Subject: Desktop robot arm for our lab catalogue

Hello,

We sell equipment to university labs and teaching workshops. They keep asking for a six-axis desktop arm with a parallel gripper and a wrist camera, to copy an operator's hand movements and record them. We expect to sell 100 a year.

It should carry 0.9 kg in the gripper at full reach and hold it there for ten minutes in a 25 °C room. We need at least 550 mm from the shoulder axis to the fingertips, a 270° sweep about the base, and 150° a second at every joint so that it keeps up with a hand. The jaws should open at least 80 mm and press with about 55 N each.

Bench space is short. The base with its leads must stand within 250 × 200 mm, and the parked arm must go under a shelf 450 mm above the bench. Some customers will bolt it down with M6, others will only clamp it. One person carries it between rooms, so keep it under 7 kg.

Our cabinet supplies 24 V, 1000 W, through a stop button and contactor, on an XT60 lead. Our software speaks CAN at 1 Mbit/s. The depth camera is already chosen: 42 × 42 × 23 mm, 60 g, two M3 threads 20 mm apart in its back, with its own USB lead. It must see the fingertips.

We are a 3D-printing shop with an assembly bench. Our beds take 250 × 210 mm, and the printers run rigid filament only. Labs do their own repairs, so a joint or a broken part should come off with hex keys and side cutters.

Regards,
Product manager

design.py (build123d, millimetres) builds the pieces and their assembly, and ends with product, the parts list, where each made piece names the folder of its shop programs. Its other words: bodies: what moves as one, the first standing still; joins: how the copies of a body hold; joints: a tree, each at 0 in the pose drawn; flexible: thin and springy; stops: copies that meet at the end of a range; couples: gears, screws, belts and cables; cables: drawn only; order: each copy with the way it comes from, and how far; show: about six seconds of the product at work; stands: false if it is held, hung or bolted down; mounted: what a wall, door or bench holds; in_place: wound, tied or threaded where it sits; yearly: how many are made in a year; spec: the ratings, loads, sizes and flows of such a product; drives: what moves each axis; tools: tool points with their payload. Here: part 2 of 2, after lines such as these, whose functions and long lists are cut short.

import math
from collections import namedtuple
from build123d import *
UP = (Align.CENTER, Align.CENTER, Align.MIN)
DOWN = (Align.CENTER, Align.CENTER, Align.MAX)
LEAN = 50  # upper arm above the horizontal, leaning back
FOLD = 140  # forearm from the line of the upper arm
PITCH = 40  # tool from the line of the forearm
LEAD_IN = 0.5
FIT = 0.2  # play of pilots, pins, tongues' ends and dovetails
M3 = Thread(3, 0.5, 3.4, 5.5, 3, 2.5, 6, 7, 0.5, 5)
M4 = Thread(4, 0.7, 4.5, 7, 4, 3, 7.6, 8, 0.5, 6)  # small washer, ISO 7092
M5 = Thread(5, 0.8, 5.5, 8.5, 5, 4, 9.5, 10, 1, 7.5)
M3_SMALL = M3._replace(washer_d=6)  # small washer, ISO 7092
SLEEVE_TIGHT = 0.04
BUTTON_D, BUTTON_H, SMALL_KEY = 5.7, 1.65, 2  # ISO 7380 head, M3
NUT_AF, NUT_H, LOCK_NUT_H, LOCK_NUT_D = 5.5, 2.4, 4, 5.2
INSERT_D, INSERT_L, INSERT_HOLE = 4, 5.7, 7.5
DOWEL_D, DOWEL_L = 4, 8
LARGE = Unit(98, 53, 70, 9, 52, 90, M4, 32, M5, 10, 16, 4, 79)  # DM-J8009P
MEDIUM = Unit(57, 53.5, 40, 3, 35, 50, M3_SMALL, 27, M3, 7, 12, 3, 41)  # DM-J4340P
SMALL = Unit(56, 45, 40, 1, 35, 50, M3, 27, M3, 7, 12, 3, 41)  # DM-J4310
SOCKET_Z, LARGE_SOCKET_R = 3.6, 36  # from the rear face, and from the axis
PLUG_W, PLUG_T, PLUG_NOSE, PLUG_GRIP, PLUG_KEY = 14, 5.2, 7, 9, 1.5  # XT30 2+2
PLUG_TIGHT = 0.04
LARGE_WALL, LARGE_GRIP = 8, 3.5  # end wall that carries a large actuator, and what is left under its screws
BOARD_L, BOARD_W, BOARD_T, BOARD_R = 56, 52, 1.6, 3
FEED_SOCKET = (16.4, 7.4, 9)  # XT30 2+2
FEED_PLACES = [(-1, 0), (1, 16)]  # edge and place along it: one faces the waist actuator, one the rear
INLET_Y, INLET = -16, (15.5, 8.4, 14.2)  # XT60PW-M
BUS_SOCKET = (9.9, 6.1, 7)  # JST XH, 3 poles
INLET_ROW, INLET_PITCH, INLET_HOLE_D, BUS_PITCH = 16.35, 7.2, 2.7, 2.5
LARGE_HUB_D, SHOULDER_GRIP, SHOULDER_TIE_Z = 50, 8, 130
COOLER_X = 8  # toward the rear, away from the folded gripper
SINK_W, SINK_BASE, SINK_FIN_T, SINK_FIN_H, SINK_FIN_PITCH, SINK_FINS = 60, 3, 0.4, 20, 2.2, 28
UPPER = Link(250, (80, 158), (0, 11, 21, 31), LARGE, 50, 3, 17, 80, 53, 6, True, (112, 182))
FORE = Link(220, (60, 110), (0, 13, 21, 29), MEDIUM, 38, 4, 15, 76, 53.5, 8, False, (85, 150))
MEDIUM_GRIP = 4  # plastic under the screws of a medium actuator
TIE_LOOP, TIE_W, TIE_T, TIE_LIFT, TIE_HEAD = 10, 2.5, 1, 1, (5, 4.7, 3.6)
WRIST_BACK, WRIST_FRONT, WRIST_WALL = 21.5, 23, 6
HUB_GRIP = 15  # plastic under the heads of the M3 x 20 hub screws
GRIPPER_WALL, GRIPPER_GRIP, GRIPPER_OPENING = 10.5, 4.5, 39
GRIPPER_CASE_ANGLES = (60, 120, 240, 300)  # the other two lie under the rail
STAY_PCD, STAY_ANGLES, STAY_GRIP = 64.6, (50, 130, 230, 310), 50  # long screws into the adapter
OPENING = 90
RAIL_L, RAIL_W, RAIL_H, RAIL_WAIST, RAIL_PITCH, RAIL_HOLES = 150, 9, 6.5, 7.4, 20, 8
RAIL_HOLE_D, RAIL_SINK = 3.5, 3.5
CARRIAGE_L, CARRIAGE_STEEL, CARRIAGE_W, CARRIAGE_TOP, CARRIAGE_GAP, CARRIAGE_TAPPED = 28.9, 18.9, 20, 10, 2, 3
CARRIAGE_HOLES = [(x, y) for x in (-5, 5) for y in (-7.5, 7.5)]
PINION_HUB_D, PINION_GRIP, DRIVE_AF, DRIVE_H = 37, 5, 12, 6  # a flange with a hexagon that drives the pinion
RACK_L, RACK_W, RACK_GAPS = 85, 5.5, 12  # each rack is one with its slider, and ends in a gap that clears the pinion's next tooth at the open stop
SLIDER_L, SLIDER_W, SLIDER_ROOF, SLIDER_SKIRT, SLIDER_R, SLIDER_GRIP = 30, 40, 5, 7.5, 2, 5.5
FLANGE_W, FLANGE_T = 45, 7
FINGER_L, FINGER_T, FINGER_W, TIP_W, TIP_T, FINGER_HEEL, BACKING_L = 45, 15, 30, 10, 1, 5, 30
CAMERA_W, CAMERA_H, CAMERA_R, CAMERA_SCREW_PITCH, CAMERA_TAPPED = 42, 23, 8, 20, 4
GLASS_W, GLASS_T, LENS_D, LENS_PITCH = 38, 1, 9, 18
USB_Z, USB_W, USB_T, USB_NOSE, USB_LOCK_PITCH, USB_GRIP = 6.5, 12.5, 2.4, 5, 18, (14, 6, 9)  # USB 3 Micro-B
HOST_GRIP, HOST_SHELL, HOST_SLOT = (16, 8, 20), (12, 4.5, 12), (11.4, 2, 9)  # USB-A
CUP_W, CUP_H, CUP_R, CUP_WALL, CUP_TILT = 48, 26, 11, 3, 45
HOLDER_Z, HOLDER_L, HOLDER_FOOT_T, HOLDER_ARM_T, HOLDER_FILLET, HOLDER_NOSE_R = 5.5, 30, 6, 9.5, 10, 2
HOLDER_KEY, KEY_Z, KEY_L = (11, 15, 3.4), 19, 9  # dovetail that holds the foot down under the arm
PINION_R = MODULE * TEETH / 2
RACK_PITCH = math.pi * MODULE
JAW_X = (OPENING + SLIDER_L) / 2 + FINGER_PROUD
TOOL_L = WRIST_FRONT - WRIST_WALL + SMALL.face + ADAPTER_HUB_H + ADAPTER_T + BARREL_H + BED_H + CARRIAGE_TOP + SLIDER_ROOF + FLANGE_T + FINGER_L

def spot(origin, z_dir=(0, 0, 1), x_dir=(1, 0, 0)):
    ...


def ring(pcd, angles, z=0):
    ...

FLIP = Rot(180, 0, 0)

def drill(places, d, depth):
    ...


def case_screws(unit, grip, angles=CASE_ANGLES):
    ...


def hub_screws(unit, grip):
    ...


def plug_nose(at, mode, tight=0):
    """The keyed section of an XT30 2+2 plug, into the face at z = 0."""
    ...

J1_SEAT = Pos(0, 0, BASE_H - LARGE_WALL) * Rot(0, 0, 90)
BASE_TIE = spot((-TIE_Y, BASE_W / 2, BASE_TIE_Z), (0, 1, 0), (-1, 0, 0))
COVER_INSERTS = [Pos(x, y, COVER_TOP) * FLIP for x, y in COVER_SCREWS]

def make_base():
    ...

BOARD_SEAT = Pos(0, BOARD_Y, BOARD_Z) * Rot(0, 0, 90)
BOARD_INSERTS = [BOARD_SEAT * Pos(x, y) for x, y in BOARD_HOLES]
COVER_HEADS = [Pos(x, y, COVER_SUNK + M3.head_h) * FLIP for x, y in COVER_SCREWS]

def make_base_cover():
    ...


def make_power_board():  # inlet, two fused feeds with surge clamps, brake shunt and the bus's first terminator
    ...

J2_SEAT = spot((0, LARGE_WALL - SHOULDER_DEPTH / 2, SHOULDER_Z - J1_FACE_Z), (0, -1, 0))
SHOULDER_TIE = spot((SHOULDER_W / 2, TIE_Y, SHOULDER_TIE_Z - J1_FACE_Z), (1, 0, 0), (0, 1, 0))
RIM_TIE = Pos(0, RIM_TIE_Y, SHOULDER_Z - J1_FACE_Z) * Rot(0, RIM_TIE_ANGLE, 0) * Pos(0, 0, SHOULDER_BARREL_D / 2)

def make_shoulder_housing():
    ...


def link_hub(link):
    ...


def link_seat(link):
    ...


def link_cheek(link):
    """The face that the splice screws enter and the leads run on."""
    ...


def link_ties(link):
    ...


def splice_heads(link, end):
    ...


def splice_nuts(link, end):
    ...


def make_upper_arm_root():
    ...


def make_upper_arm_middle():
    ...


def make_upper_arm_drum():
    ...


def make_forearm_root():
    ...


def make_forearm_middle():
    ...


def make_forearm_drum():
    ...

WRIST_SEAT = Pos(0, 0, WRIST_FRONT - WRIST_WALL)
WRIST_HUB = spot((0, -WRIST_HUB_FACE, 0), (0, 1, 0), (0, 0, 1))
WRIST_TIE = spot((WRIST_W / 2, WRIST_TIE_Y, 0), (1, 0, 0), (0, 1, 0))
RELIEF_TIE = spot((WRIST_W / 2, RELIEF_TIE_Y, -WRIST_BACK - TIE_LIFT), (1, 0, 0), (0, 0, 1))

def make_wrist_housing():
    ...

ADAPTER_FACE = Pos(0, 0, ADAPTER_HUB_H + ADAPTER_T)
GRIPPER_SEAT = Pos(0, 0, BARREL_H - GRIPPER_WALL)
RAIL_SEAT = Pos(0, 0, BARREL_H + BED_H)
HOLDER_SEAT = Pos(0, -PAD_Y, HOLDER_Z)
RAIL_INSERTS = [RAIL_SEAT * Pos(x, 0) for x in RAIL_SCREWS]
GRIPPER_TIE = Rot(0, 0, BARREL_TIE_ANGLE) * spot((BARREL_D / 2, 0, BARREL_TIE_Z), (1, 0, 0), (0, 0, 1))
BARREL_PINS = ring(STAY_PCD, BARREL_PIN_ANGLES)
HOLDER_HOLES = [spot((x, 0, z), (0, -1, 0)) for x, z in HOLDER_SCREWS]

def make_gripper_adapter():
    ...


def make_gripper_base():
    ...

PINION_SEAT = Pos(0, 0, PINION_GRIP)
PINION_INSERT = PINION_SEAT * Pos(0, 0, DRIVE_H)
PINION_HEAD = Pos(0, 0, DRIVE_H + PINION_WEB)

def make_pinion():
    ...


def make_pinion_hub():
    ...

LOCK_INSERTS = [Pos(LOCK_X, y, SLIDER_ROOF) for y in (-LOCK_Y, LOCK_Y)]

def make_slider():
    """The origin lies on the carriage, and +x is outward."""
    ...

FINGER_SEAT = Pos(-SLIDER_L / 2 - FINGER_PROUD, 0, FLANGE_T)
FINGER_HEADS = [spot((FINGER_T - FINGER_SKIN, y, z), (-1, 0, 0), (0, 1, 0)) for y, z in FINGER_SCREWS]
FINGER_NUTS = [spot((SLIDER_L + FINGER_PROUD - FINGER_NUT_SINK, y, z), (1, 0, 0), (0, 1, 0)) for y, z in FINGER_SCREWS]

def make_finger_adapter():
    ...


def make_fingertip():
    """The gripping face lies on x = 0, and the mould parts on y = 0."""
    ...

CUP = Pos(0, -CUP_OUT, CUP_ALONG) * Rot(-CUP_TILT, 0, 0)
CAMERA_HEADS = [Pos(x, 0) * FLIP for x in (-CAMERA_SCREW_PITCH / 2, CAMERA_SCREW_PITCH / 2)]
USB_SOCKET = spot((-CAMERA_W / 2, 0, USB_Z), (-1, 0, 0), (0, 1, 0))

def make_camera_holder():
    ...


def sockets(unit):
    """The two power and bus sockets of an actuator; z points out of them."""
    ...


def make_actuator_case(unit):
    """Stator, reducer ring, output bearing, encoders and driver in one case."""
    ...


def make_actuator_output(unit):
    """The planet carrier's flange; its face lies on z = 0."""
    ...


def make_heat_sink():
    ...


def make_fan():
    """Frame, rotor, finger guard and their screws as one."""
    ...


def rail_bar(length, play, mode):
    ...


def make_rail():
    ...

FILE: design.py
def make_carriage():
    high = CARRIAGE_TOP - CARRIAGE_GAP
    with BuildPart() as carriage:
        with Locations((0, 0, CARRIAGE_GAP)):
            Box(CARRIAGE_STEEL, CARRIAGE_W, high, align=UP)
            Box(CARRIAGE_L, CARRIAGE_W - 0.4, high - 0.3, align=UP)  # end caps
        rail_bar(CARRIAGE_L, 0.05, Mode.SUBTRACT)
        drill([Pos(x, y, CARRIAGE_TOP) for x, y in CARRIAGE_HOLES], M3.d, CARRIAGE_TAPPED)
        with Locations(*[Pos(x * (CARRIAGE_L / 2 - 0.2), y, 7.5) * Rot(0, 90, 0) for x in (-1, 1) for y in (-6.5, 6.5)]):
            Cylinder(1.4, 1.2)  # the end caps' screws
    return carriage.part


def make_camera_body():
    with BuildPart() as body:
        with BuildSketch():
            RectangleRounded(CAMERA_W, CAMERA_W, CAMERA_R)
        extrude(amount=CAMERA_H)
        chamfer(body.edges().group_by(Axis.Z)[0], LEAD_IN)
        with BuildSketch(Plane.XY.offset(CAMERA_H)):
            RectangleRounded(GLASS_W, GLASS_W, CAMERA_R - (CAMERA_W - GLASS_W) / 2)
        extrude(amount=-GLASS_T, mode=Mode.SUBTRACT)
        drill(CAMERA_HEADS, M3.d, CAMERA_TAPPED)
        with BuildSketch(Plane(USB_SOCKET)):
            SlotOverall(USB_W, USB_T)
        extrude(amount=-USB_NOSE, mode=Mode.SUBTRACT)
        drill([USB_SOCKET * Pos(x, 0) for x in (-USB_LOCK_PITCH / 2, USB_LOCK_PITCH / 2)], 2, CAMERA_TAPPED)
    return body.part


def make_camera_glass():
    with BuildPart() as glass:
        with BuildSketch():
            RectangleRounded(GLASS_W, GLASS_W, CAMERA_R - (CAMERA_W - GLASS_W) / 2)
        extrude(amount=-GLASS_T)
        drill([Pos(x, 0) for x in (-LENS_PITCH / 2, LENS_PITCH / 2)], LENS_D, GLASS_T / 2)
    return glass.part


def make_plug():
    with BuildPart() as plug:
        with BuildSketch():
            RectangleRounded(PLUG_W + FIT, PLUG_T + FIT, 0.5)
        extrude(amount=PLUG_GRIP)
        plug_nose(Pos(), Mode.ADD, PLUG_TIGHT)
    return plug.part


def make_camera_plug():
    with BuildPart() as plug:
        with BuildSketch():
            RectangleRounded(*USB_GRIP[:2], 2)
        extrude(amount=USB_GRIP[2])
        with BuildSketch():
            SlotOverall(USB_W + PLUG_TIGHT, USB_T + PLUG_TIGHT)
        extrude(amount=-USB_NOSE)
    return plug.part


def make_host_plug():  # USB-A
    with BuildPart() as plug:
        with BuildSketch():
            RectangleRounded(*HOST_GRIP[:2], 2)
        extrude(amount=HOST_GRIP[2])
        with Locations((0, 0, HOST_GRIP[2])):
            Box(*HOST_SHELL, align=UP)
            with Locations((0, 1, HOST_SHELL[2])):
                Box(*HOST_SLOT, align=DOWN, mode=Mode.SUBTRACT)
    return plug.part


def make_feed_socket():
    with BuildPart() as socket:
        Box(*FEED_SOCKET, align=DOWN)
        plug_nose(Pos(), Mode.SUBTRACT)
    return socket.part


def board_socket(size, pins, pitch, pin_d):
    wide, high, deep = size
    with BuildPart() as socket:
        Box(wide, high, deep, align=DOWN)
        with BuildSketch() as mouth:
            Rectangle(wide - 1.6, high - 1.6)
            chamfer(mouth.vertices().group_by(Axis.X)[0], high / 4)
            with GridLocations(pitch, 0, pins, 1):
                Circle(pin_d / 2, mode=Mode.SUBTRACT)
        extrude(amount=-0.6 * deep, mode=Mode.SUBTRACT)
    return socket.part


def make_inlet():
    return board_socket(INLET, 2, INLET_PITCH, 3.5)


def make_bus_socket():
    return board_socket(BUS_SOCKET, 3, BUS_PITCH, 0.8)


def make_cable_tie():
    r = TIE_LOOP / 2
    with BuildPart() as tie:
        with BuildSketch(Plane.XZ):
            Circle(r + TIE_T)
            Circle(r, mode=Mode.SUBTRACT)
        extrude(amount=TIE_W / 2, both=True)
        with Locations((0, 0, r)):
            Box(*TIE_HEAD, align=UP)
    return tie.part


def key_socket(top, key, depth):
    with BuildSketch(Plane.XY.offset(top)) as socket:
        RegularPolygon(key / 2, 6, major_radius=False)
    extrude(socket.sketch, -depth, mode=Mode.SUBTRACT)


def shank(thread, length):
    Cylinder(thread.d / 2, length, align=DOWN)
    chamfer(edges().group_by(Axis.Z)[0], 0.12 * thread.d)


def make_screw(thread, length, washer=False):
    lift = thread.washer_t if washer else 0
    with BuildPart() as screw:
        shank(thread, length - lift)
        Cylinder(thread.head_d / 2, thread.head_h + lift, align=UP)
        chamfer(screw.edges().group_by(Axis.Z)[-1], thread.d / 12)
        if washer:
            Cylinder(thread.washer_d / 2, lift, align=UP)
        key_socket(thread.head_h + lift, thread.key, 0.55 * thread.head_h)
    return screw.part


def make_sleeve(thread, length):
    with BuildPart() as sleeve:
        Cylinder((thread.sleeve_d + SLEEVE_TIGHT) / 2, length, align=DOWN)
        chamfer(sleeve.edges().filter_by(GeomType.CIRCLE), FIT / 2)
        drill([Pos()], thread.clear, length)
    return sleeve.part


def make_button_screw(length):
    with BuildPart() as screw:
        shank(M3, length)
        Cylinder(BUTTON_D / 2, BUTTON_H, align=UP)
        fillet(screw.edges().group_by(Axis.Z)[-1], 0.85 * BUTTON_H)
        key_socket(BUTTON_H, SMALL_KEY, 1)
    return screw.part


def make_nut():
    with BuildPart() as nut:
        with BuildSketch():
            RegularPolygon(NUT_AF / 2, 6, major_radius=False)
            Circle(M3.d / 2, mode=Mode.SUBTRACT)
        extrude(amount=NUT_H)
    return nut.part


def make_lock_nut():
    with BuildPart() as nut:
        add(make_nut())
        Cylinder(LOCK_NUT_D / 2, LOCK_NUT_H, align=UP)
        chamfer(nut.edges().group_by(Axis.Z)[-1], 0.4)
        drill([FLIP], M3.d, LOCK_NUT_H)
    return nut.part


def make_insert():
    with BuildPart() as insert:
        Cylinder(INSERT_D / 2, INSERT_L, align=DOWN)
        drill([Pos()], M3.d, INSERT_L)
    return insert.part


def make_dowel():
    with BuildPart() as dowel:
        Cylinder(DOWEL_D / 2, DOWEL_L, align=UP)
        chamfer(dowel.edges().filter_by(GeomType.CIRCLE), LEAD_IN)
    return dowel.part


# ---- The chain of axes: J is a case's mounting face, OUT the output's face as posed
BASE = Rot(0, 0, -90)
BOARD = BASE * BOARD_SEAT
J1 = BASE * J1_SEAT
OUT1 = J1 * Pos(0, 0, LARGE.face)
J2 = OUT1 * J2_SEAT
OUT2 = J2 * Pos(0, 0, LARGE.face) * Rot(0, 0, LEAN)
COOLER = J2 * Pos(COOLER_X, 0, -LARGE.length) * FLIP
UPPER_ARM = OUT2 * link_hub(UPPER).inverse()
J3 = UPPER_ARM * link_seat(UPPER)
OUT3 = J3 * Pos(0, 0, MEDIUM.face) * Rot(0, 0, -FOLD)
FOREARM = OUT3 * link_hub(FORE).inverse()
J4 = FOREARM * link_seat(FORE)
OUT4 = J4 * Pos(0, 0, MEDIUM.face) * Rot(0, 0, PITCH + 90)
YAW_HOUSING = OUT4 * WRIST_HUB.inverse()
J5 = YAW_HOUSING * WRIST_SEAT
OUT5 = J5 * Pos(0, 0, SMALL.face) * Rot(0, 0, 180)
ROLL_HOUSING = OUT5 * WRIST_HUB.inverse()
J6 = ROLL_HOUSING * WRIST_SEAT
OUT6 = J6 * Pos(0, 0, SMALL.face)
GRIPPER = OUT6 * ADAPTER_FACE
J7 = GRIPPER * GRIPPER_SEAT
OUT7 = J7 * Pos(0, 0, SMALL.face)
RAIL = GRIPPER * RAIL_SEAT
CARRIAGES = [RAIL * Rot(0, 0, a) * Pos(JAW_X, 0) for a in (0, 180)]
SLIDERS = [c * Pos(0, 0, CARRIAGE_TOP) for c in CARRIAGES]
FINGERS = [s * Pos(0, 0, SLIDER_ROOF) for s in SLIDERS]
TIPS = [f * FINGER_SEAT for f in FINGERS]
HOLDER = GRIPPER * HOLDER_SEAT
CAMERA = HOLDER * CUP * Pos(0, 0, CUP_WALL)

FEEDS = [BOARD * spot((side * BOARD_L / 2, y, BOARD_T + FEED_SOCKET[1] / 2), (side, 0, 0), (0, side, 0)) for side, y in FEED_PLACES]
INLET_AT = BOARD * spot((BOARD_L / 2, INLET_Y, BOARD_T + INLET[1] / 2), (1, 0, 0), (0, 1, 0))
BUS_AT = BOARD * spot((BOARD_L / 2, 0, BOARD_T + BUS_SOCKET[1] / 2), (1, 0, 0), (0, 1, 0))
ACTUATORS = [(J1, LARGE), (J2, LARGE), (J3, MEDIUM), (J4, MEDIUM), (J5, SMALL), (J6, SMALL), (J7, SMALL)]
S1, S2, S3, S4, S5, S6, S7 = ([seat * s for s in sockets(unit)] for seat, unit in ACTUATORS)
PLUGS = [*FEEDS, S1[1], *S2, *S3, *S4, *S5, *S6, S7[0]]
HOST_PLUG = spot((80, 70, HOST_GRIP[1] / 2), (0, 1, 0))
TIES = [BASE * BASE_TIE, OUT1 * SHOULDER_TIE, OUT1 * RIM_TIE, *[UPPER_ARM * t for t in link_ties(UPPER)], *[FOREARM * t for t in link_ties(FORE)],
        *[h * t for h in (YAW_HOUSING, ROLL_HOUSING) for t in (WRIST_TIE, RELIEF_TIE)], GRIPPER * GRIPPER_TIE]
SPLICES = [(frame, link, end) for frame, link in ((UPPER_ARM, UPPER), (FOREARM, FORE)) for end in (0, 1)]

if __name__ == "__main__":
    large_case, medium_case, small_case = (make_actuator_case(u) for u in (LARGE, MEDIUM, SMALL))
    large_output, medium_output, small_output = (make_actuator_output(u) for u in (LARGE, MEDIUM, SMALL))
    wrist_housing, finger_adapter, fingertip = make_wrist_housing(), make_finger_adapter(), make_fingertip()
    slider, carriage, plug, feed_socket, cable_tie = make_slider(), make_carriage(), make_plug(), make_feed_socket(), make_cable_tie()
    nut, lock_nut, insert, dowel = make_nut(), make_lock_nut(), make_insert(), make_dowel()
    m3 = {length: make_screw(M3, length, washer=length in (16, 20)) for length in (6, 8, 10, 12, 16, 20, 55)}
    m3x25, case_screw = make_screw(M3_SMALL, 25, washer=True), make_screw(M3_SMALL, 10, washer=True)
    m4x10, m5x16, m5x25 = make_screw(M4, 10, washer=True), make_screw(M5, 16, washer=True), make_screw(M5, 25, washer=True)
    waist_sleeve, shoulder_sleeve, hub_sleeve = make_sleeve(M5, SHOULDER_GRIP), make_sleeve(M5, UPPER.grip), make_sleeve(M3, HUB_GRIP)
    large_sleeve, medium_sleeve = make_sleeve(M4, LARGE_GRIP), make_sleeve(M3, MEDIUM_GRIP)
    assembly = Compound(children=[
        BASE * make_base(),  # Base-1
        BASE * make_base_cover(),  # Base cover-1
        BOARD * make_power_board(),  # Power board-1
        OUT1 * make_shoulder_housing(),  # Shoulder housing-1
        UPPER_ARM * make_upper_arm_root(),  # Upper arm root-1
        UPPER_ARM * make_upper_arm_middle(),  # Upper arm middle-1
        UPPER_ARM * make_upper_arm_drum(),  # Upper arm drum-1
        FOREARM * make_forearm_root(),  # Forearm root-1
        FOREARM * make_forearm_middle(),  # Forearm middle-1
        FOREARM * make_forearm_drum(),  # Forearm drum-1
        *[p * wrist_housing for p in (YAW_HOUSING, ROLL_HOUSING)],  # Wrist housing
        OUT6 * make_gripper_adapter(),  # Gripper adapter-1
        GRIPPER * make_gripper_base(),  # Gripper base-1
        OUT7 * make_pinion_hub(),  # Pinion hub-1
        OUT7 * PINION_SEAT * make_pinion(),  # Pinion-1
        *[p * slider for p in SLIDERS],  # Slider
        *[p * finger_adapter for p in FINGERS],  # Finger adapter
        *[p * fingertip for p in TIPS],  # Fingertip
        HOLDER * make_camera_holder(),  # Camera holder-1
        *[p * large_case for p in (J1, J2)],  # Large actuator case
        *[p * large_output for p in (OUT1, OUT2)],  # Large actuator output
        *[p * medium_case for p in (J3, J4)],  # Medium actuator case
        *[p * medium_output for p in (OUT3, OUT4)],  # Medium actuator output
        *[p * small_case for p in (J5, J6, J7)],  # Small actuator case
        *[p * small_output for p in (OUT5, OUT6, OUT7)],  # Small actuator output
        COOLER * make_heat_sink(),  # Heat sink-1
        COOLER * Pos(0, 0, SINK_BASE + SINK_FIN_H) * make_fan(),  # Fan-1
        RAIL * make_rail(),  # Rail-1
        *[p * carriage for p in CARRIAGES],  # Carriage
        CAMERA * make_camera_body(),  # Camera body-1
        CAMERA * Pos(0, 0, CAMERA_H) * make_camera_glass(),  # Camera glass-1
        CAMERA * USB_SOCKET * make_camera_plug(),  # Camera plug-1
        HOST_PLUG * make_host_plug(),  # Host plug-1
        *[p * plug for p in PLUGS],  # Plug
        S7[1] * plug,  # Terminator-1
        *[p * feed_socket for p in FEEDS],  # Feed socket
        INLET_AT * make_inlet(),  # Inlet-1
        BUS_AT * make_bus_socket(),  # Bus socket-1
        *[p * Pos(0, 0, TIE_LIFT) * cable_tie for p in TIES],  # Cable tie
        *[GRIPPER * p * Pos(0, 0, -DOWEL_L / 2) * dowel for p in BARREL_PINS],  # Dowel
        *[j * s * m4x10 for j in (J1, J2) for s in case_screws(LARGE, LARGE_GRIP)],  # Screw M4x10
        *[j * s * case_screw for j in (J3, J4) for s in case_screws(MEDIUM, MEDIUM_GRIP)],  # Case screw
        *[OUT1 * s * m5x16 for s in hub_screws(LARGE, SHOULDER_GRIP)],  # Screw M5x16
        *[OUT2 * s * m5x25 for s in hub_screws(LARGE, UPPER.grip)],  # Screw M5x25
        *[f * s * m3x25 for f, link, end in SPLICES for s in splice_heads(link, end)],  # Screw M3x25
        *[o * s * m3[20] for o in (OUT3, OUT4, OUT5, OUT6) for s in hub_screws(SMALL, HUB_GRIP)],  # Screw M3x20
        *[GRIPPER * s * Pos(0, 0, RAIL_H - RAIL_SINK) * m3[8] for s in RAIL_INSERTS],  # Screw M3x8
        *[j * s * m3[8] for j in (J5, J6) for s in case_screws(SMALL, WRIST_WALL - M3.head_h)],  # Screw M3x8
        *[BASE * s * m3[8] for s in COVER_HEADS],  # Screw M3x8
        *[r * Pos(x, y, SLIDER_GRIP) * m3[8] for r in SLIDERS for x, y in CARRIAGE_HOLES],  # Screw M3x8
        *[J7 * s * m3[10] for s in case_screws(SMALL, GRIPPER_GRIP, GRIPPER_CASE_ANGLES)],  # Screw M3x10
        *[OUT7 * s * m3[10] for s in hub_screws(SMALL, PINION_GRIP)],  # Screw M3x10
        *[GRIPPER * s * m3[55] for s in ring(STAY_PCD, STAY_ANGLES, STAY_GRIP)],  # Screw M3x55
        *[r * s * Pos(0, 0, FLANGE_T) * m3[12] for r in SLIDERS for s in LOCK_INSERTS],  # Screw M3x12
        *[HOLDER * s * Pos(0, 0, HOLDER_FOOT_T) * m3[12] for s in HOLDER_HOLES],  # Screw M3x12
        *[t * s * m3[16] for t in TIPS for s in FINGER_HEADS],  # Screw M3x16
        *[BASE * s * Pos(0, 0, BOARD_T) * m3[6] for s in BOARD_INSERTS],  # Screw M3x6
        *[HOLDER * CUP * s * m3[6] for s in CAMERA_HEADS],  # Screw M3x6
        OUT7 * PINION_SEAT * PINION_HEAD * make_button_screw(8),  # Pinion screw-1
        *[j * s * large_sleeve for j in (J1, J2) for s in case_screws(LARGE, LARGE_GRIP)],  # Large case sleeve
        *[j * s * medium_sleeve for j in (J3, J4) for s in case_screws(MEDIUM, MEDIUM_GRIP)],  # Medium case sleeve
        *[OUT1 * s * waist_sleeve for s in hub_screws(LARGE, SHOULDER_GRIP)],  # Waist sleeve
        *[OUT2 * s * shoulder_sleeve for s in hub_screws(LARGE, UPPER.grip)],  # Shoulder sleeve
        *[o * s * hub_sleeve for o in (OUT3, OUT4, OUT5) for s in hub_screws(SMALL, HUB_GRIP)],  # Hub sleeve
        *[f * n * nut for f, link, end in SPLICES for n in splice_nuts(link, end)],  # Nut
        *[t * n * lock_nut for t in TIPS for n in FINGER_NUTS],  # Lock nut
        *[BASE * p * insert for p in COVER_INSERTS + BOARD_INSERTS],  # Insert
        *[GRIPPER * p * insert for p in ring(STAY_PCD, STAY_ANGLES) + [HOLDER_SEAT * h for h in HOLDER_HOLES] + RAIL_INSERTS],  # Insert
        *[s * p * insert for s in SLIDERS for p in LOCK_INSERTS],  # Insert
        OUT7 * PINION_INSERT * insert,  # Insert
    ])


# ---- The product
def some(name, first, last=None):
    return [f"{name}-{n}" for n in range(first, (last or first) + 1)]


def point(frame, *xyz):
    return [round(v, 3) for v in (frame * Pos(*xyz)).position]


def way(frame, *xyz):
    return [round(v, 6) for v in ((frame * Pos(*(xyz or (0, 0, 1)))).position - frame.position).normalized()]


def tapped(places, thread, depth):
    return [{"male": False, "d": thread.d, "pitch": thread.pitch, "from": point(p), "to": point(p, 0, 0, -depth)} for p in places]


def printed(name):
    return {"folder": name.lower().replace(" ", "_"), "material": "PLA", "finish": "#242422 plastic"}  # carbon-filled PLA


def actuator(size, unit, name, case_grams, output_grams):
    return {f"{size} actuator case": {"bought": name, "material": "aluminium", "finish": "#30302e paint", "grams": case_grams,
                                      "threads": tapped(case_screws(unit, 0), unit.case_screw, unit.tapped)},
            f"{size} actuator output": {"bought": name, "material": "steel", "finish": "steel", "grams": output_grams,
                                        "threads": tapped(hub_screws(unit, 0), unit.out_screw, unit.tapped)}}


def hinge(name, on, moves, output, least, most, **more):
    return {"name": name, "type": "hinge", "on": on, "moves": moves, "at": point(output), "axis": way(output), "range": [least, most], **more}


def put(copies, frame, travel, *xyz, **more):
    return {"put": [copies] if isinstance(copies, str) else copies, "from": way(frame, *xyz), "travel": travel, **more}


def put_by(copies, frame, *moves):
    path = [[round(v, 3) for v in (frame * Pos(*m)).position - frame.position] for m in moves]
    return {"put": [copies] if isinstance(copies, str) else copies, "path": path}


def fit_actuator(size, n, frame, screws):
    return [put([f"{size} actuator case-{n}", f"{size} actuator output-{n}"], frame, 90, 0, 0, -1), put(screws, frame, 25)]


def six(name, n):
    """The nth set of six copies."""
    return some(name, 6 * n - 5, 6 * n)


def splice(name, link, frame, n):
    first, hub_sleeves = 14 * n - 13, six("Shoulder sleeve" if link is UPPER else "Hub sleeve", 1)
    return [{"put": [f"{name} middle-1"]},
            put(some("Nut", first, first + 6), frame, 15, -1, 0, 0), put(some("Nut", first + 7, first + 13), frame, 15, 1, 0, 0),
            put(f"{name} root-1", frame, 25, -1, 0, 0), put(f"{name} drum-1", frame, 25, 1, 0, 0),
            put(some("Screw M3x25", first, first + 13), frame * link_cheek(link), 35),
            put(hub_sleeves, frame, 20), put(six("Medium case sleeve", n), frame, 12),
            *fit_actuator("Medium", n, frame * link_seat(link), six("Case screw", n))]


def wrist(n, out, housing, seat):
    return [{"group": f"housing {n}", "steps": [{"put": [f"Wrist housing-{n}"]}, put(six("Hub sleeve", n + 1), out * FLIP, 20)]},
            put(f"@housing {n}", out, 15), put_by(six("Screw M3x20", n + 1), housing, (0, 42, 0), (0, 0, -45)),
            *fit_actuator("Small", n, seat, six("Screw M3x8", n + 1))]


def finger(n):
    tip, at = TIPS[n - 1], SLIDERS[n - 1]
    return [{"group": f"finger {n}", "steps": [{"put": [f"Finger adapter-{n}"]}, put(some("Lock nut", 3 * n - 2, 3 * n), tip, 12, 1, 0, 0),
                                                put(f"Fingertip-{n}", tip, 20, -1, 0, 0), put(some("Screw M3x16", 3 * n - 2, 3 * n), tip, 32, -1, 0, 0)]},
            put_by(f"@finger {n}", at, (-SLIDER_L, 0, 0), (0, 0, 20)), put(some("Screw M3x12", 2 * n - 1, 2 * n), at, 50)]


def jaw(n):
    at = SLIDERS[n - 1]
    return [{"group": f"slider {n}", "steps": [{"put": [f"Slider-{n}"]}, put(some("Insert", 19 + 2 * n, 20 + 2 * n), at, 15)]},
            put(f"@slider {n}", at, RACK_L + 5, 1, 0, 0)]


def jaws_run_in(teeth):
    return {copy: [round(teeth * RACK_PITCH * v, 3) for v in way(at, -1, 0, 0)] for n, at in enumerate(SLIDERS, 1)
            for copy in (f"Slider-{n}", f"Carriage-{n}", *some("Insert", 19 + 2 * n, 20 + 2 * n), *some("Screw M3x8", 19 + 4 * n, 22 + 4 * n))}


def washer_screw(thread, length, grams):
    return {"bought": f"socket cap screw M{thread.d} x {length}, 10.9, with captive washer of {thread.washer_d}", "material": "steel",
            "finish": "blackened steel", "grams": grams,
            "threads": [{"male": True, "d": thread.d, "pitch": thread.pitch, "from": [0, 0, 0], "to": [0, 0, thread.washer_t - length]}]}


def sleeve(thread, length):
    return {"bought": f"knurled steel compression limiter for M{thread.d}, {thread.sleeve_d} x {length}, heat-set", "material": "steel", "finish": "zinc steel"}


PRINTED = ["Base", "Base cover", "Shoulder housing", "Upper arm root", "Upper arm middle", "Upper arm drum", "Forearm root", "Forearm middle",
           "Forearm drum", "Wrist housing", "Gripper adapter", "Gripper base", "Pinion hub", "Pinion", "Slider", "Finger adapter", "Camera holder"]
SCREWS = ["M3x6", "M3x8", "M3x10", "M3x12", "M3x55"]
WASHER_SCREWS = [(M3, 16, 1.3), (M3, 20, 1.5), (M3_SMALL, 25, 1.8), (M4, 10, 2.1), (M5, 16, 4.3), (M5, 25, 5.5)]  # thread, length, grams
SLEEVES = {  # thread, length, and the pieces that take six each
    "Large case sleeve": (M4, LARGE_GRIP, ["Base-1", "Shoulder housing-1"]),
    "Medium case sleeve": (M3, MEDIUM_GRIP, ["Upper arm drum-1", "Forearm drum-1"]),
    "Waist sleeve": (M5, SHOULDER_GRIP, ["Shoulder housing-1"]),
    "Shoulder sleeve": (M5, UPPER.grip, ["Upper arm root-1"]),
    "Hub sleeve": (M3, HUB_GRIP, ["Forearm root-1", *some("Wrist housing", 1, 2)]),
}
GUIDE = "profile rail MGN9, 150 long, with MGN9C carriages, 1.86 kN"
COOLER_UNIT = "cooler 60 x 60, 0.6 K/W: skived aluminium heat sink with guarded fan 24 V 2 W"
DEPTH_CAMERA = "depth camera RealSense D405, USB 3, 5 V 1.6 W"
INSERT_HOSTS = ["Base-1"] * 4 + ["Base cover-1"] * 4 + ["Gripper adapter-1"] * 4 + ["Gripper base-1"] * 8 + ["Slider-1"] * 2 + ["Slider-2"] * 2 + ["Pinion hub-1"]
CASES = [*some("Large actuator case", 1, 2), *some("Medium actuator case", 1, 2), *some("Small actuator case", 1, 3)]
PLUG_HOSTS = [*some("Feed socket", 1, 2), CASES[0], *[case for case in CASES[1:-1] for _ in ("in", "out")], CASES[-1]]
TIE_HOSTS = ["Base-1", *["Shoulder housing-1"] * 2, "Upper arm middle-1", *["Upper arm drum-1"] * 2, "Forearm middle-1", *["Forearm drum-1"] * 2,
             *["Wrist housing-1"] * 2, *["Wrist housing-2"] * 2, "Gripper base-1"]
DRIVES = [  # rated and peak N m, degrees a second; 12.5 N m is the small unit's command limit, 7 what its motor gives
    ("Large", 20, 35, 600, ("waist", "shoulder")),
    ("Medium", 9, 27, 216, ("elbow", "wrist pitch")),
    ("Small", 3, 7, 720, ("wrist yaw", "tool roll", "grip")),
]
JAW_TRAVEL = OPENING / 2
JAW_RATIO = math.radians(PINION_R)  # mm a degree
GRIP_TURN = round(JAW_TRAVEL / JAW_RATIO, 2)
UNFOLDED = {"elbow": 60}
WORLD = Pos()

def lead(d, *runs):
    """A cable through the corners of its runs, each run (body, frame, corners), with every corner rounded."""
    corners = [(body, (frame * Pos(*c)).position) for body, frame, *places in runs for c in places]
    ways = [(b[1] - a[1]).normalized() for a, b in zip(corners, corners[1:])]
    through = [(*corners[0], ways[0])]
    for (body, at), before, after in zip(corners[1:], ways, ways[1:]):
        turn = math.radians(before.get_angle(after))
        leg = BEND * d * math.tan(turn / 2)
        through += [(body, at - before * leg, before), (body, at + after * leg, after)] if turn > 0.01 else [(body, at, after)]
    through.append((*corners[-1], ways[-1]))
    return {"d": d, "finish": "black rubber", "through": [[body, [round(v, 2) for v in at], [round(v, 3) for v in to]] for body, at, to in through]}


def round_the_cover(body, housing):
    """From a wrist actuator's second plug, round its rear cover and into the housing's tie."""
    return body, housing, (-32.5, 7, WRIST_PLUG_Z), (-32.5, 32.5, WRIST_PLUG_Z), (14, 33, -27), (43, 4, -30), (35.2, -13, -7)


def into_the_plug(body, housing):
    """From a loop, through the relief tie and into a wrist actuator's first plug."""
    return body, housing, (32.5, -35, WRIST_PLUG_Z), (32.5, -7, WRIST_PLUG_Z)


BEND = 3.4  # least radius, in diameters
WRIST_PLUG_Z = WRIST_FRONT - WRIST_WALL - SMALL.length + SOCKET_Z
UPPER_PLUG_Z, FORE_PLUG_Z = (link.drum_h - link.wall - MEDIUM.length + SOCKET_Z for link in (UPPER, FORE))

# Rails
#                The board splits the rail over two slow 12 A fuses, which open within a minute at 24 A, and within 3 s on a short.
#   24 V, F1     waist: 1 A in use, 19 A for the 0.3 s of a hard start, which the fuse, the lead and the 30 A plugs bear
#   24 V, F2     shoulder, then on from socket to socket to the gripper: 3 A holding the full load at full reach, 24 A for 0.3 s;
#                the cooler's fan takes 0.1 A from the shoulder's plug, through a 0.3 A resettable fuse in its lead
#   5 V, 0.9 A   from the computer's USB port, for the camera alone
# Braking energy goes into the board's shunt, which opens at 26 V and takes 170 W at 28 V; its resistor bears 125 J at once.
# A stop at full reach returns under 3 J from the usual 180 degrees a second, and under 50 J from 600; the windings take the rest.
# Each actuator holds its own driver and both its encoders, fed from its 24 V; the peak currents in its name flow in the windings only.
# A large actuator's 0.09 ohm windings lose 54 W at 20 N m: the shoulder 22 W with the empty arm at full reach, 45 W with the full load.
# Cooler and vents shed 1.9 W/K, so its case stays at 37 and 49 C in a 25 C room. The elbow holds the full load at full reach for 20 minutes.
# When a case reaches 50 C, the PLA's limit, the controller folds the arm onto its rest under power; the drivers trip only at 100 C.
# The latching stop button stops all seven drives at once and starts a safety timer: the arm is lowered, and after 2 s the contactor cuts the rail.
# The actuators have no brakes, so the arm falls if the supply itself fails.
# One CAN bus runs from the USB adapter, on a lead of 0.3 m at most, to the bus socket and through every lead;
# 120 ohm end it on the board and in the last plug.
# Leads, each with two FEP power cores and a twisted pair, and a loop a tenth longer than its joint's whole range needs, tied at both ends
CABLES = [
    # F1 to the waist actuator, 2 x 1 mm2, with a loop that lets the cover come off
    lead(4, ("base", WORLD, (-7, 0, 12.3), (-36, 0, 12.3), (-36, 29, 13), (-1, 29, 17.5), (-28, -36, 17), (-7, -36, 15.5))),
    # F2 to the shoulder actuator, 2 x 1.5 mm2
    lead(5, ("base", WORLD, (62.5, 16, 15), (62.5, 16, 66), (112, 104, 66)),
         ("shoulder", WORLD, (112, 104, 108), (62.5, 20, 108), (62.5, 20, 150), (66, 58, 150), (48, 54, 110), (0, 54, 110), (0, 35, 110))),
    # shoulder's plug to the fan, 2 x 0.25 mm2
    lead(2, ("shoulder", WORLD, (-5, 35, 110), (-5, 43, 110), (-14, 56, 105), (-14, 56, 116))),
    # shoulder to elbow actuator; from here on 2 x 1 mm2
    lead(4, ("shoulder", WORLD, (0, 35, 182), (0, 54, 182), (32, 52, 191.6), (32, 10, 191.6), (0, 5, 246), (-3, -25, 241)),
         ("upper arm", UPPER_ARM, (79, 16, 32.2), (203, 16, 32.2), (221, 40, 34), (263, 44, 34), (277, 33, 28),
          (283, 29, UPPER_PLUG_Z), (283, 7, UPPER_PLUG_Z))),
    # elbow to wrist pitch actuator
    lead(4, ("upper arm", UPPER_ARM, (217, 7, UPPER_PLUG_Z), (217, 24, UPPER_PLUG_Z), (234, 44, -6), (238, 42.2, 13), (238, 42.2, 26),
             (232, 54, 45), (220, 50, 112)),
         ("forearm", FOREARM, (5, 5, -32), (55, 20, -2.2), (165, 20, -2.2), (190, 29, FORE_PLUG_Z), (253, 33, FORE_PLUG_Z), (253, 7, FORE_PLUG_Z))),
    # wrist pitch to wrist yaw actuator
    lead(4, ("forearm", FOREARM, (187, -7, FORE_PLUG_Z), (186, -18, -2.4), (186, -52, -2.4), (198, -40, 50), (135, -20, 66)),
         ("wrist", YAW_HOUSING, (66, -22, -42)), into_the_plug("wrist", YAW_HOUSING)),
    # wrist yaw to tool roll actuator
    lead(4, round_the_cover("wrist", YAW_HOUSING), ("wrist", YAW_HOUSING, (35.2, -13, 27), (96, -10, 32), (88, -60, 56)),
         ("hand", ROLL_HOUSING, (46, -32, -54)), into_the_plug("hand", ROLL_HOUSING)),
    # tool roll to gripper actuator
    lead(4, round_the_cover("hand", ROLL_HOUSING), ("hand", ROLL_HOUSING, (35.2, -13, 19), (99, 12, 17)),
         ("gripper", GRIPPER, (98, 16, 32), (47.5, 4, 25.5), (22.5, -39.3, 25.5), (56, -44, 10), (56, 0, 4.1), (37, 0, 4.1))),
    # USB 3 from the computer to the camera, beside the others
    lead(3.5, ("base", WORLD, (80, 70, 4), (80, 44, 4), (62, 20.5, 18), (62, 20.5, 61), (107, 110, 61)),
         ("shoulder", WORLD, (107, 110, 101), (62, 15.5, 101), (62, 15.5, 170), (54, 97, 228), (35, -7, 218)),
         ("upper arm", UPPER_ARM, (78, 20, 31.9), (198, 20, 31.9), (210, 48, 40), (211, 48, 110)),
         ("forearm", FOREARM, (9, 2, -25), (56, 16, -1.9), (168, 16, -1.9), (182, -10, -2), (182, -51, -2), (180, -45, 29), (129, -15, 47)),
         ("wrist", YAW_HOUSING, (62, -14, -16), (35, -17, -15), (35, -17, 22), (68, -20, 25), (66, -56, 36)),
         ("hand", ROLL_HOUSING, (58, -12, -18), (35, -17, -14), (35, -17, 27), (93, 7, 26)),
         ("gripper", GRIPPER, (93, 11, 22), (46, 1.6, 21.5), (20, -43.4, 21.5), (-24, -83, 23)), ("gripper", CAMERA * USB_SOCKET, (7, 0, 5.5))),
]

product = {
    "name": "Printed six-axis desktop arm with parallel gripper",
    "yearly": 100,
    "pieces": {
        **{name: printed(name) for name in PRINTED},
        "Fingertip": {"folder": "fingertip", "material": "TPU", "finish": "#e0482a plastic"},
        "Power board": {"folder": "power_board", "material": "FR4", "finish": "green plastic"},
        **actuator("Large", LARGE, "actuator DM-J8009P-2EC, 24 V, 9:1 planetary, 20 / 35 N m, 20 / 50 A, two encoders, CAN driver", 800, 150),
        **actuator("Medium", MEDIUM, "actuator DM-J4340P-2EC, 24 V, 40:1 planetary, 9 / 27 N m, 2.5 / 8 A, two encoders, CAN driver", 320, 60),
        **actuator("Small", SMALL, "actuator DM-J4310-2EC, 24 V, 10:1 planetary, 3 / 7 N m, 2.5 / 7.5 A, two encoders, CAN driver", 250, 50),
        "Heat sink": {"bought": COOLER_UNIT, "material": "aluminium", "finish": "aluminium", "grams": 65},
        "Fan": {"bought": COOLER_UNIT, "material": "pbt", "finish": "black plastic", "grams": 46},
        "Rail": {"bought": GUIDE, "material": "bearing steel", "finish": "ground steel", "grams": 57},
        "Carriage": {"bought": GUIDE, "material": "bearing steel", "finish": "blackened steel", "grams": 16,
                     "threads": tapped([Pos(x, y, CARRIAGE_TOP) for x, y in CARRIAGE_HOLES], M3, CARRIAGE_TAPPED)},
        "Camera body": {"bought": DEPTH_CAMERA, "material": "aluminium", "finish": "aluminium", "grams": 56,
                        "threads": tapped(CAMERA_HEADS, M3, CAMERA_TAPPED)},
        "Camera glass": {"bought": DEPTH_CAMERA, "material": "glass", "finish": "black plastic", "grams": 4},
        "Camera plug": {"bought": "USB 3 Micro-B plug, angled, moulded on its lead", "material": "pvc", "finish": "black plastic", "grams": 3},
        "Host plug": {"bought": "USB 3 type A plug, moulded on its lead", "material": "pvc", "finish": "black plastic", "grams": 7},
        "Plug": {"bought": "XT30 2+2 plug, keyed, angled, moulded on its lead, 15 A, 30 A peak", "material": "pa66", "finish": "black plastic", "grams": 2},
        "Terminator": {"bought": "XT30 2+2 plug with 120 ohm CAN terminator", "material": "pa66", "finish": "black plastic", "grams": 2},
        "Feed socket": {"bought": "XT30 2+2 board socket, keyed, 15 A, 30 A peak", "material": "pa66", "finish": "black plastic", "grams": 2},
        "Inlet": {"bought": "XT60PW-M board connector, 24 V, 30 A, 60 A peak", "material": "pa66", "finish": "yellow plastic", "grams": 4},
        "Bus socket": {"bought": "JST XH board socket, 3 poles", "material": "pa66", "finish": "white plastic", "grams": 0.5},
        "Cable tie": {"bought": "cable tie 2.5 x 100, nylon, 80 N", "material": "pa66", "finish": "black plastic", "grams": 0.3, "flexible": True},
        "Dowel": {"bought": "ISO2338 4x8"},
        # Plastic creeps under the heads, so every screw is bought with a nylon locking patch to DIN 267-28
        **{f"Screw {size}": {"bought": f"ISO4762 {size}", "finish": "blackened steel"} for size in SCREWS},
        **{f"Screw M{thread.d}x{length}": washer_screw(thread, length, grams) for thread, length, grams in WASHER_SCREWS},
        "Case screw": washer_screw(M3_SMALL, 10, 1),
        **{name: sleeve(thread, length) for name, (thread, length, hosts) in SLEEVES.items()},
        "Pinion screw": {"bought": "ISO7380 M3x8", "finish": "blackened steel"},
        "Nut": {"bought": "ISO4032 M3"},
        "Lock nut": {"bought": "ISO10511 M3"},
        "Insert": {"bought": "INSERT M3x5.7"},
    },
    "bodies": {
        "base": ["Base-1"],
        "shoulder": ["Shoulder housing-1", "Large actuator output-1", "Large actuator case-2", "Heat sink-1", "Fan-1", *six("Screw M5x16", 1),
                     *six("Waist sleeve", 1), *six("Screw M4x10", 2), *six("Large case sleeve", 2), *some("Plug", 4, 5), *some("Cable tie", 2, 3)],
        "upper arm": ["Upper arm root-1", "Upper arm middle-1", "Upper arm drum-1", "Large actuator output-2", "Medium actuator case-1",
                      *six("Screw M5x25", 1), *six("Shoulder sleeve", 1), *some("Screw M3x25", 1, 14), *some("Nut", 1, 14),
                      *six("Case screw", 1), *six("Medium case sleeve", 1), *some("Plug", 6, 7), *some("Cable tie", 4, 6)],
        "forearm": ["Forearm root-1", "Forearm middle-1", "Forearm drum-1", "Medium actuator output-1", "Medium actuator case-2",
                    *six("Screw M3x20", 1), *six("Hub sleeve", 1), *some("Screw M3x25", 15, 28), *some("Nut", 15, 28),
                    *six("Case screw", 2), *six("Medium case sleeve", 2), *some("Plug", 8, 9), *some("Cable tie", 7, 9)],
        "wrist": ["Wrist housing-1", "Medium actuator output-2", "Small actuator case-1", *six("Screw M3x20", 2), *six("Hub sleeve", 2),
                  *six("Screw M3x8", 2), *some("Plug", 10, 11), *some("Cable tie", 10, 11)],
        "hand": ["Wrist housing-2", "Small actuator output-1", "Small actuator case-2", *six("Screw M3x20", 3), *six("Hub sleeve", 3),
                 *six("Screw M3x8", 3), *some("Plug", 12, 13), *some("Cable tie", 12, 13)],
        "gripper": ["Gripper base-1", "Gripper adapter-1", "Small actuator output-2", "Small actuator case-3", "Rail-1",
                    "Camera holder-1", "Camera body-1", "Camera glass-1", "Camera plug-1", "Plug-14", "Terminator-1", "Cable tie-14",
                    *six("Screw M3x20", 4), *some("Screw M3x10", 1, 4), *some("Screw M3x55", 1, 4), *six("Screw M3x8", 1),
                    *some("Screw M3x12", 5, 6), *some("Screw M3x6", 5, 6), *some("Insert", 9, 20), *some("Dowel", 1, 2)],
        "pinion": ["Pinion hub-1", "Pinion-1", "Pinion screw-1", "Insert-25", "Small actuator output-3", *some("Screw M3x10", 5, 10)],
        **{f"jaw {n}": [f"Slider-{n}", f"Carriage-{n}", f"Finger adapter-{n}", f"Fingertip-{n}", *some("Screw M3x8", 19 + 4 * n, 22 + 4 * n),
                        *some("Screw M3x12", 2 * n - 1, 2 * n), *some("Insert", 19 + 2 * n, 20 + 2 * n),
                        *some("Screw M3x16", 3 * n - 2, 3 * n), *some("Lock nut", 3 * n - 2, 3 * n)] for n in (1, 2)},
    },
    "joins": [
        *[[f"Insert-{n}", host, "press"] for n, host in enumerate(INSERT_HOSTS, 1)],  # knurled, and melted in with a hot tip
        *[[copy, host, "press"] for name, (*size, hosts) in SLEEVES.items() for n, host in enumerate(hosts, 1) for copy in six(name, n)],  # likewise
        ["Heat sink-1", "Large actuator case-2", "glue"],  # thermally conductive epoxy
        *[[f"Plug-{n}", host, "press"] for n, host in enumerate(PLUG_HOSTS, 1)],  # all plugs hold by their spring contacts
        *[[f"Cable tie-{n}", host, "tie"] for n, host in enumerate(TIE_HOSTS, 1)],
        *[[part, "Power board-1", "solder"] for part in ("Feed socket-1", "Feed socket-2", "Inlet-1", "Bus socket-1")],
        ["Terminator-1", "Small actuator case-3", "press"], ["Camera plug-1", "Camera body-1", "press"],
    ],
    "joints": [
        hinge("waist", "base", "shoulder", OUT1, -150, 150),
        hinge("shoulder", "shoulder", "upper arm", OUT2, -LEAN, 180 - LEAN, after=UNFOLDED),
        hinge("elbow", "upper arm", "forearm", OUT3, 0, 180),
        hinge("wrist pitch", "forearm", "wrist", OUT4, -90 - PITCH, 90 - PITCH, after=UNFOLDED),
        hinge("wrist yaw", "wrist", "hand", OUT5, -140, 40, after=UNFOLDED),  # the forearm stands in the way beyond 40
        hinge("tool roll", "hand", "gripper", OUT6, -150, 150, after=UNFOLDED),
        hinge("grip", "gripper", "pinion", OUT7 * FLIP, 0, GRIP_TURN),
        *[{"name": f"jaw {n}", "type": "slide", "on": "gripper", "moves": f"jaw {n}", "at": point(r), "axis": way(r, -1, 0, 0), "range": [0, JAW_TRAVEL]}
          for n, r in enumerate(SLIDERS, 1)],
    ],
    "stops": [stop for n in (1, 2) for stop in ({"joint": f"jaw {n}", "at": 0, "between": [f"Slider-{n}", "Gripper base-1"]},
                                               {"joint": f"jaw {n}", "at": JAW_TRAVEL, "between": [f"Fingertip-{n}", f"Fingertip-{3 - n}"]})],
    "couples": [{"follows": f"jaw {n}", "drive": "grip", "ratio": JAW_RATIO, "between": [f"Slider-{n}", "Pinion-1"]} for n in (1, 2)],
    "drives": [{"joint": joint, "by": [f"{size} actuator case-{n}", f"{size} actuator output-{n}"],
                "rated": rated, "peak": peak, "speed": speed, "brake": False}
               for size, rated, peak, speed, joints in DRIVES for n, joint in enumerate(joints, 1)],
    # At full reach the payload takes all of the elbow's rating, and starts draw on its peak
    "tools": [{"on": "Gripper base-1", "at": point(ROLL_HOUSING, 0, 0, TOOL_L - FINGER_HEEL * 3), "payload_kg": 0.9}],
    "cables": CABLES,
    "order": [
        {"put": ["Base-1"]},
        put(some("Insert", 1, 4), WORLD, 15, 0, 0, -1),
        put(six("Large case sleeve", 1), J1, 12), *fit_actuator("Large", 1, J1, six("Screw M4x10", 1)),
        put("Plug-3", S1[1], 30),
        {"group": "cover", "steps": [
            {"put": ["Base cover-1"]}, put(some("Insert", 5, 8), WORLD, 12), put("Power board-1", WORLD, 12),
            put([*some("Feed socket", 1, 2), "Inlet-1", "Bus socket-1"], WORLD, 15), put(some("Screw M3x6", 1, 4), WORLD, 20),
            put("Plug-1", FEEDS[0], 12)]},
        put("@cover", WORLD, 25, 0, 0, -1), put(some("Screw M3x8", 19, 22), WORLD, 15, 0, 0, -1),
        {"group": "shoulder", "steps": [{"put": ["Shoulder housing-1"]}, put(six("Waist sleeve", 1), OUT1 * FLIP, 12), put(six("Large case sleeve", 2), J2, 12)]},
        put("@shoulder", OUT1, 15), put(six("Screw M5x16", 1), OUT1, 130),
        *fit_actuator("Large", 2, J2, six("Screw M4x10", 2)),
        {"group": "upper arm", "steps": splice("Upper arm", UPPER, UPPER_ARM, 1)},
        put("@upper arm", OUT2, 30), put(some("Screw M5x25", 1, 6), OUT2, 50),
        {"group": "forearm", "steps": [*splice("Forearm", FORE, FOREARM, 2), *wrist(1, OUT4, YAW_HOUSING, J5), *wrist(2, OUT5, ROLL_HOUSING, J6)]},
        put("@forearm", OUT3, 240), put(some("Screw M3x20", 1, 6), OUT3, 45),
        {"group": "adapter", "steps": [{"put": ["Gripper adapter-1"]}, put([*some("Insert", 9, 12), *some("Dowel", 1, 2)], GRIPPER, 12)]},
        put("@adapter", OUT6, 15), put(some("Screw M3x20", 19, 24), OUT6, 30),
        {"group": "gripper", "steps": [
            {"put": ["Gripper base-1"]}, put(some("Insert", 13, 14), GRIPPER, 12, 0, -1, 0), put(some("Insert", 15, 20), GRIPPER, 20),
            *fit_actuator("Small", 3, J7, some("Screw M3x10", 1, 4)),
            {"group": "hub", "steps": [{"put": ["Pinion hub-1"]}, put("Insert-25", OUT7, 10)]},
            put("@hub", OUT7, 35), put(some("Screw M3x10", 5, 10), OUT7, 35), put("Pinion-1", OUT7, 25), put("Pinion screw-1", OUT7, 20),
            {"group": "guide", "steps": [{"put": ["Rail-1", *some("Carriage", 1, 2)]}, *jaw(1), *jaw(2)]},
            put("@guide", RAIL, 30), put(some("Screw M3x8", 1, 2), RAIL, 30),
            put(some("Screw M3x8", 23, 30), RAIL, 15),  # the sliders are tightened in mesh, each rack on a 0.4 shim at its lug
            put(some("Screw M3x8", 3, 6), RAIL, 30, aside=jaws_run_in(5)), *finger(1), *finger(2),
            {"group": "camera", "steps": [{"put": ["Camera holder-1"]}, put(["Camera body-1", "Camera glass-1"], CAMERA, 30),
                                          put(some("Screw M3x6", 5, 6), CAMERA, 12, 0, 0, -1)]},
            put_by("@camera", GRIPPER, (0, 0, -KEY_L - LEAD_IN), (0, -15, 0)), put(some("Screw M3x12", 5, 6), GRIPPER, 18, 0, -1, 0)]},
        put("@gripper", GRIPPER, 30), put(some("Screw M3x55", 1, 4), GRIPPER, 70),
        *[put(f"Plug-{n}", PLUGS[n - 1], 18) for n in (2, *range(4, len(PLUGS) + 1))],
        put(["Heat sink-1", "Fan-1"], COOLER, 35),
        put("Terminator-1", S7[1], 18), put("Camera plug-1", CAMERA * USB_SOCKET, 15), put("Host plug-1", WORLD, 15),
        {"put": some("Cable tie", 1, len(TIES)), "in_place": "tied"},
    ],
    "show": [
        {"move": {"elbow": 45, "shoulder": 20}, "seconds": 1},
        {"move": {"waist": 35, "shoulder": 70, "elbow": 40, "wrist pitch": 10}, "seconds": 1.2},
        {"move": {"grip": 150}, "seconds": 0.7},
        {"move": {"waist": -45, "shoulder": 45, "elbow": 70, "wrist pitch": -30, "wrist yaw": -35, "tool roll": -90}, "seconds": 1.5},
        {"move": {"shoulder": 70, "elbow": 40, "wrist pitch": 10, "wrist yaw": 0}, "seconds": 1},
        {"move": {"grip": 0}, "seconds": 0.6},
        {"move": {"waist": 0, "shoulder": 20, "elbow": 45, "wrist pitch": 0, "tool roll": 0}, "seconds": 1},
        {"move": {"elbow": 0, "shoulder": 0}, "seconds": 0.8},
    ],
    "stands": False,
    "mounted": ["Base-1"],
    "spec": {"grams": 5300,
             "volts": 24, "watts": 1000,
             "work": [{"drive": "grip", "by": "motor", "out": "jaw 1", "travel": JAW_TRAVEL, "newtons": 55, "rated": 3000}]},
}
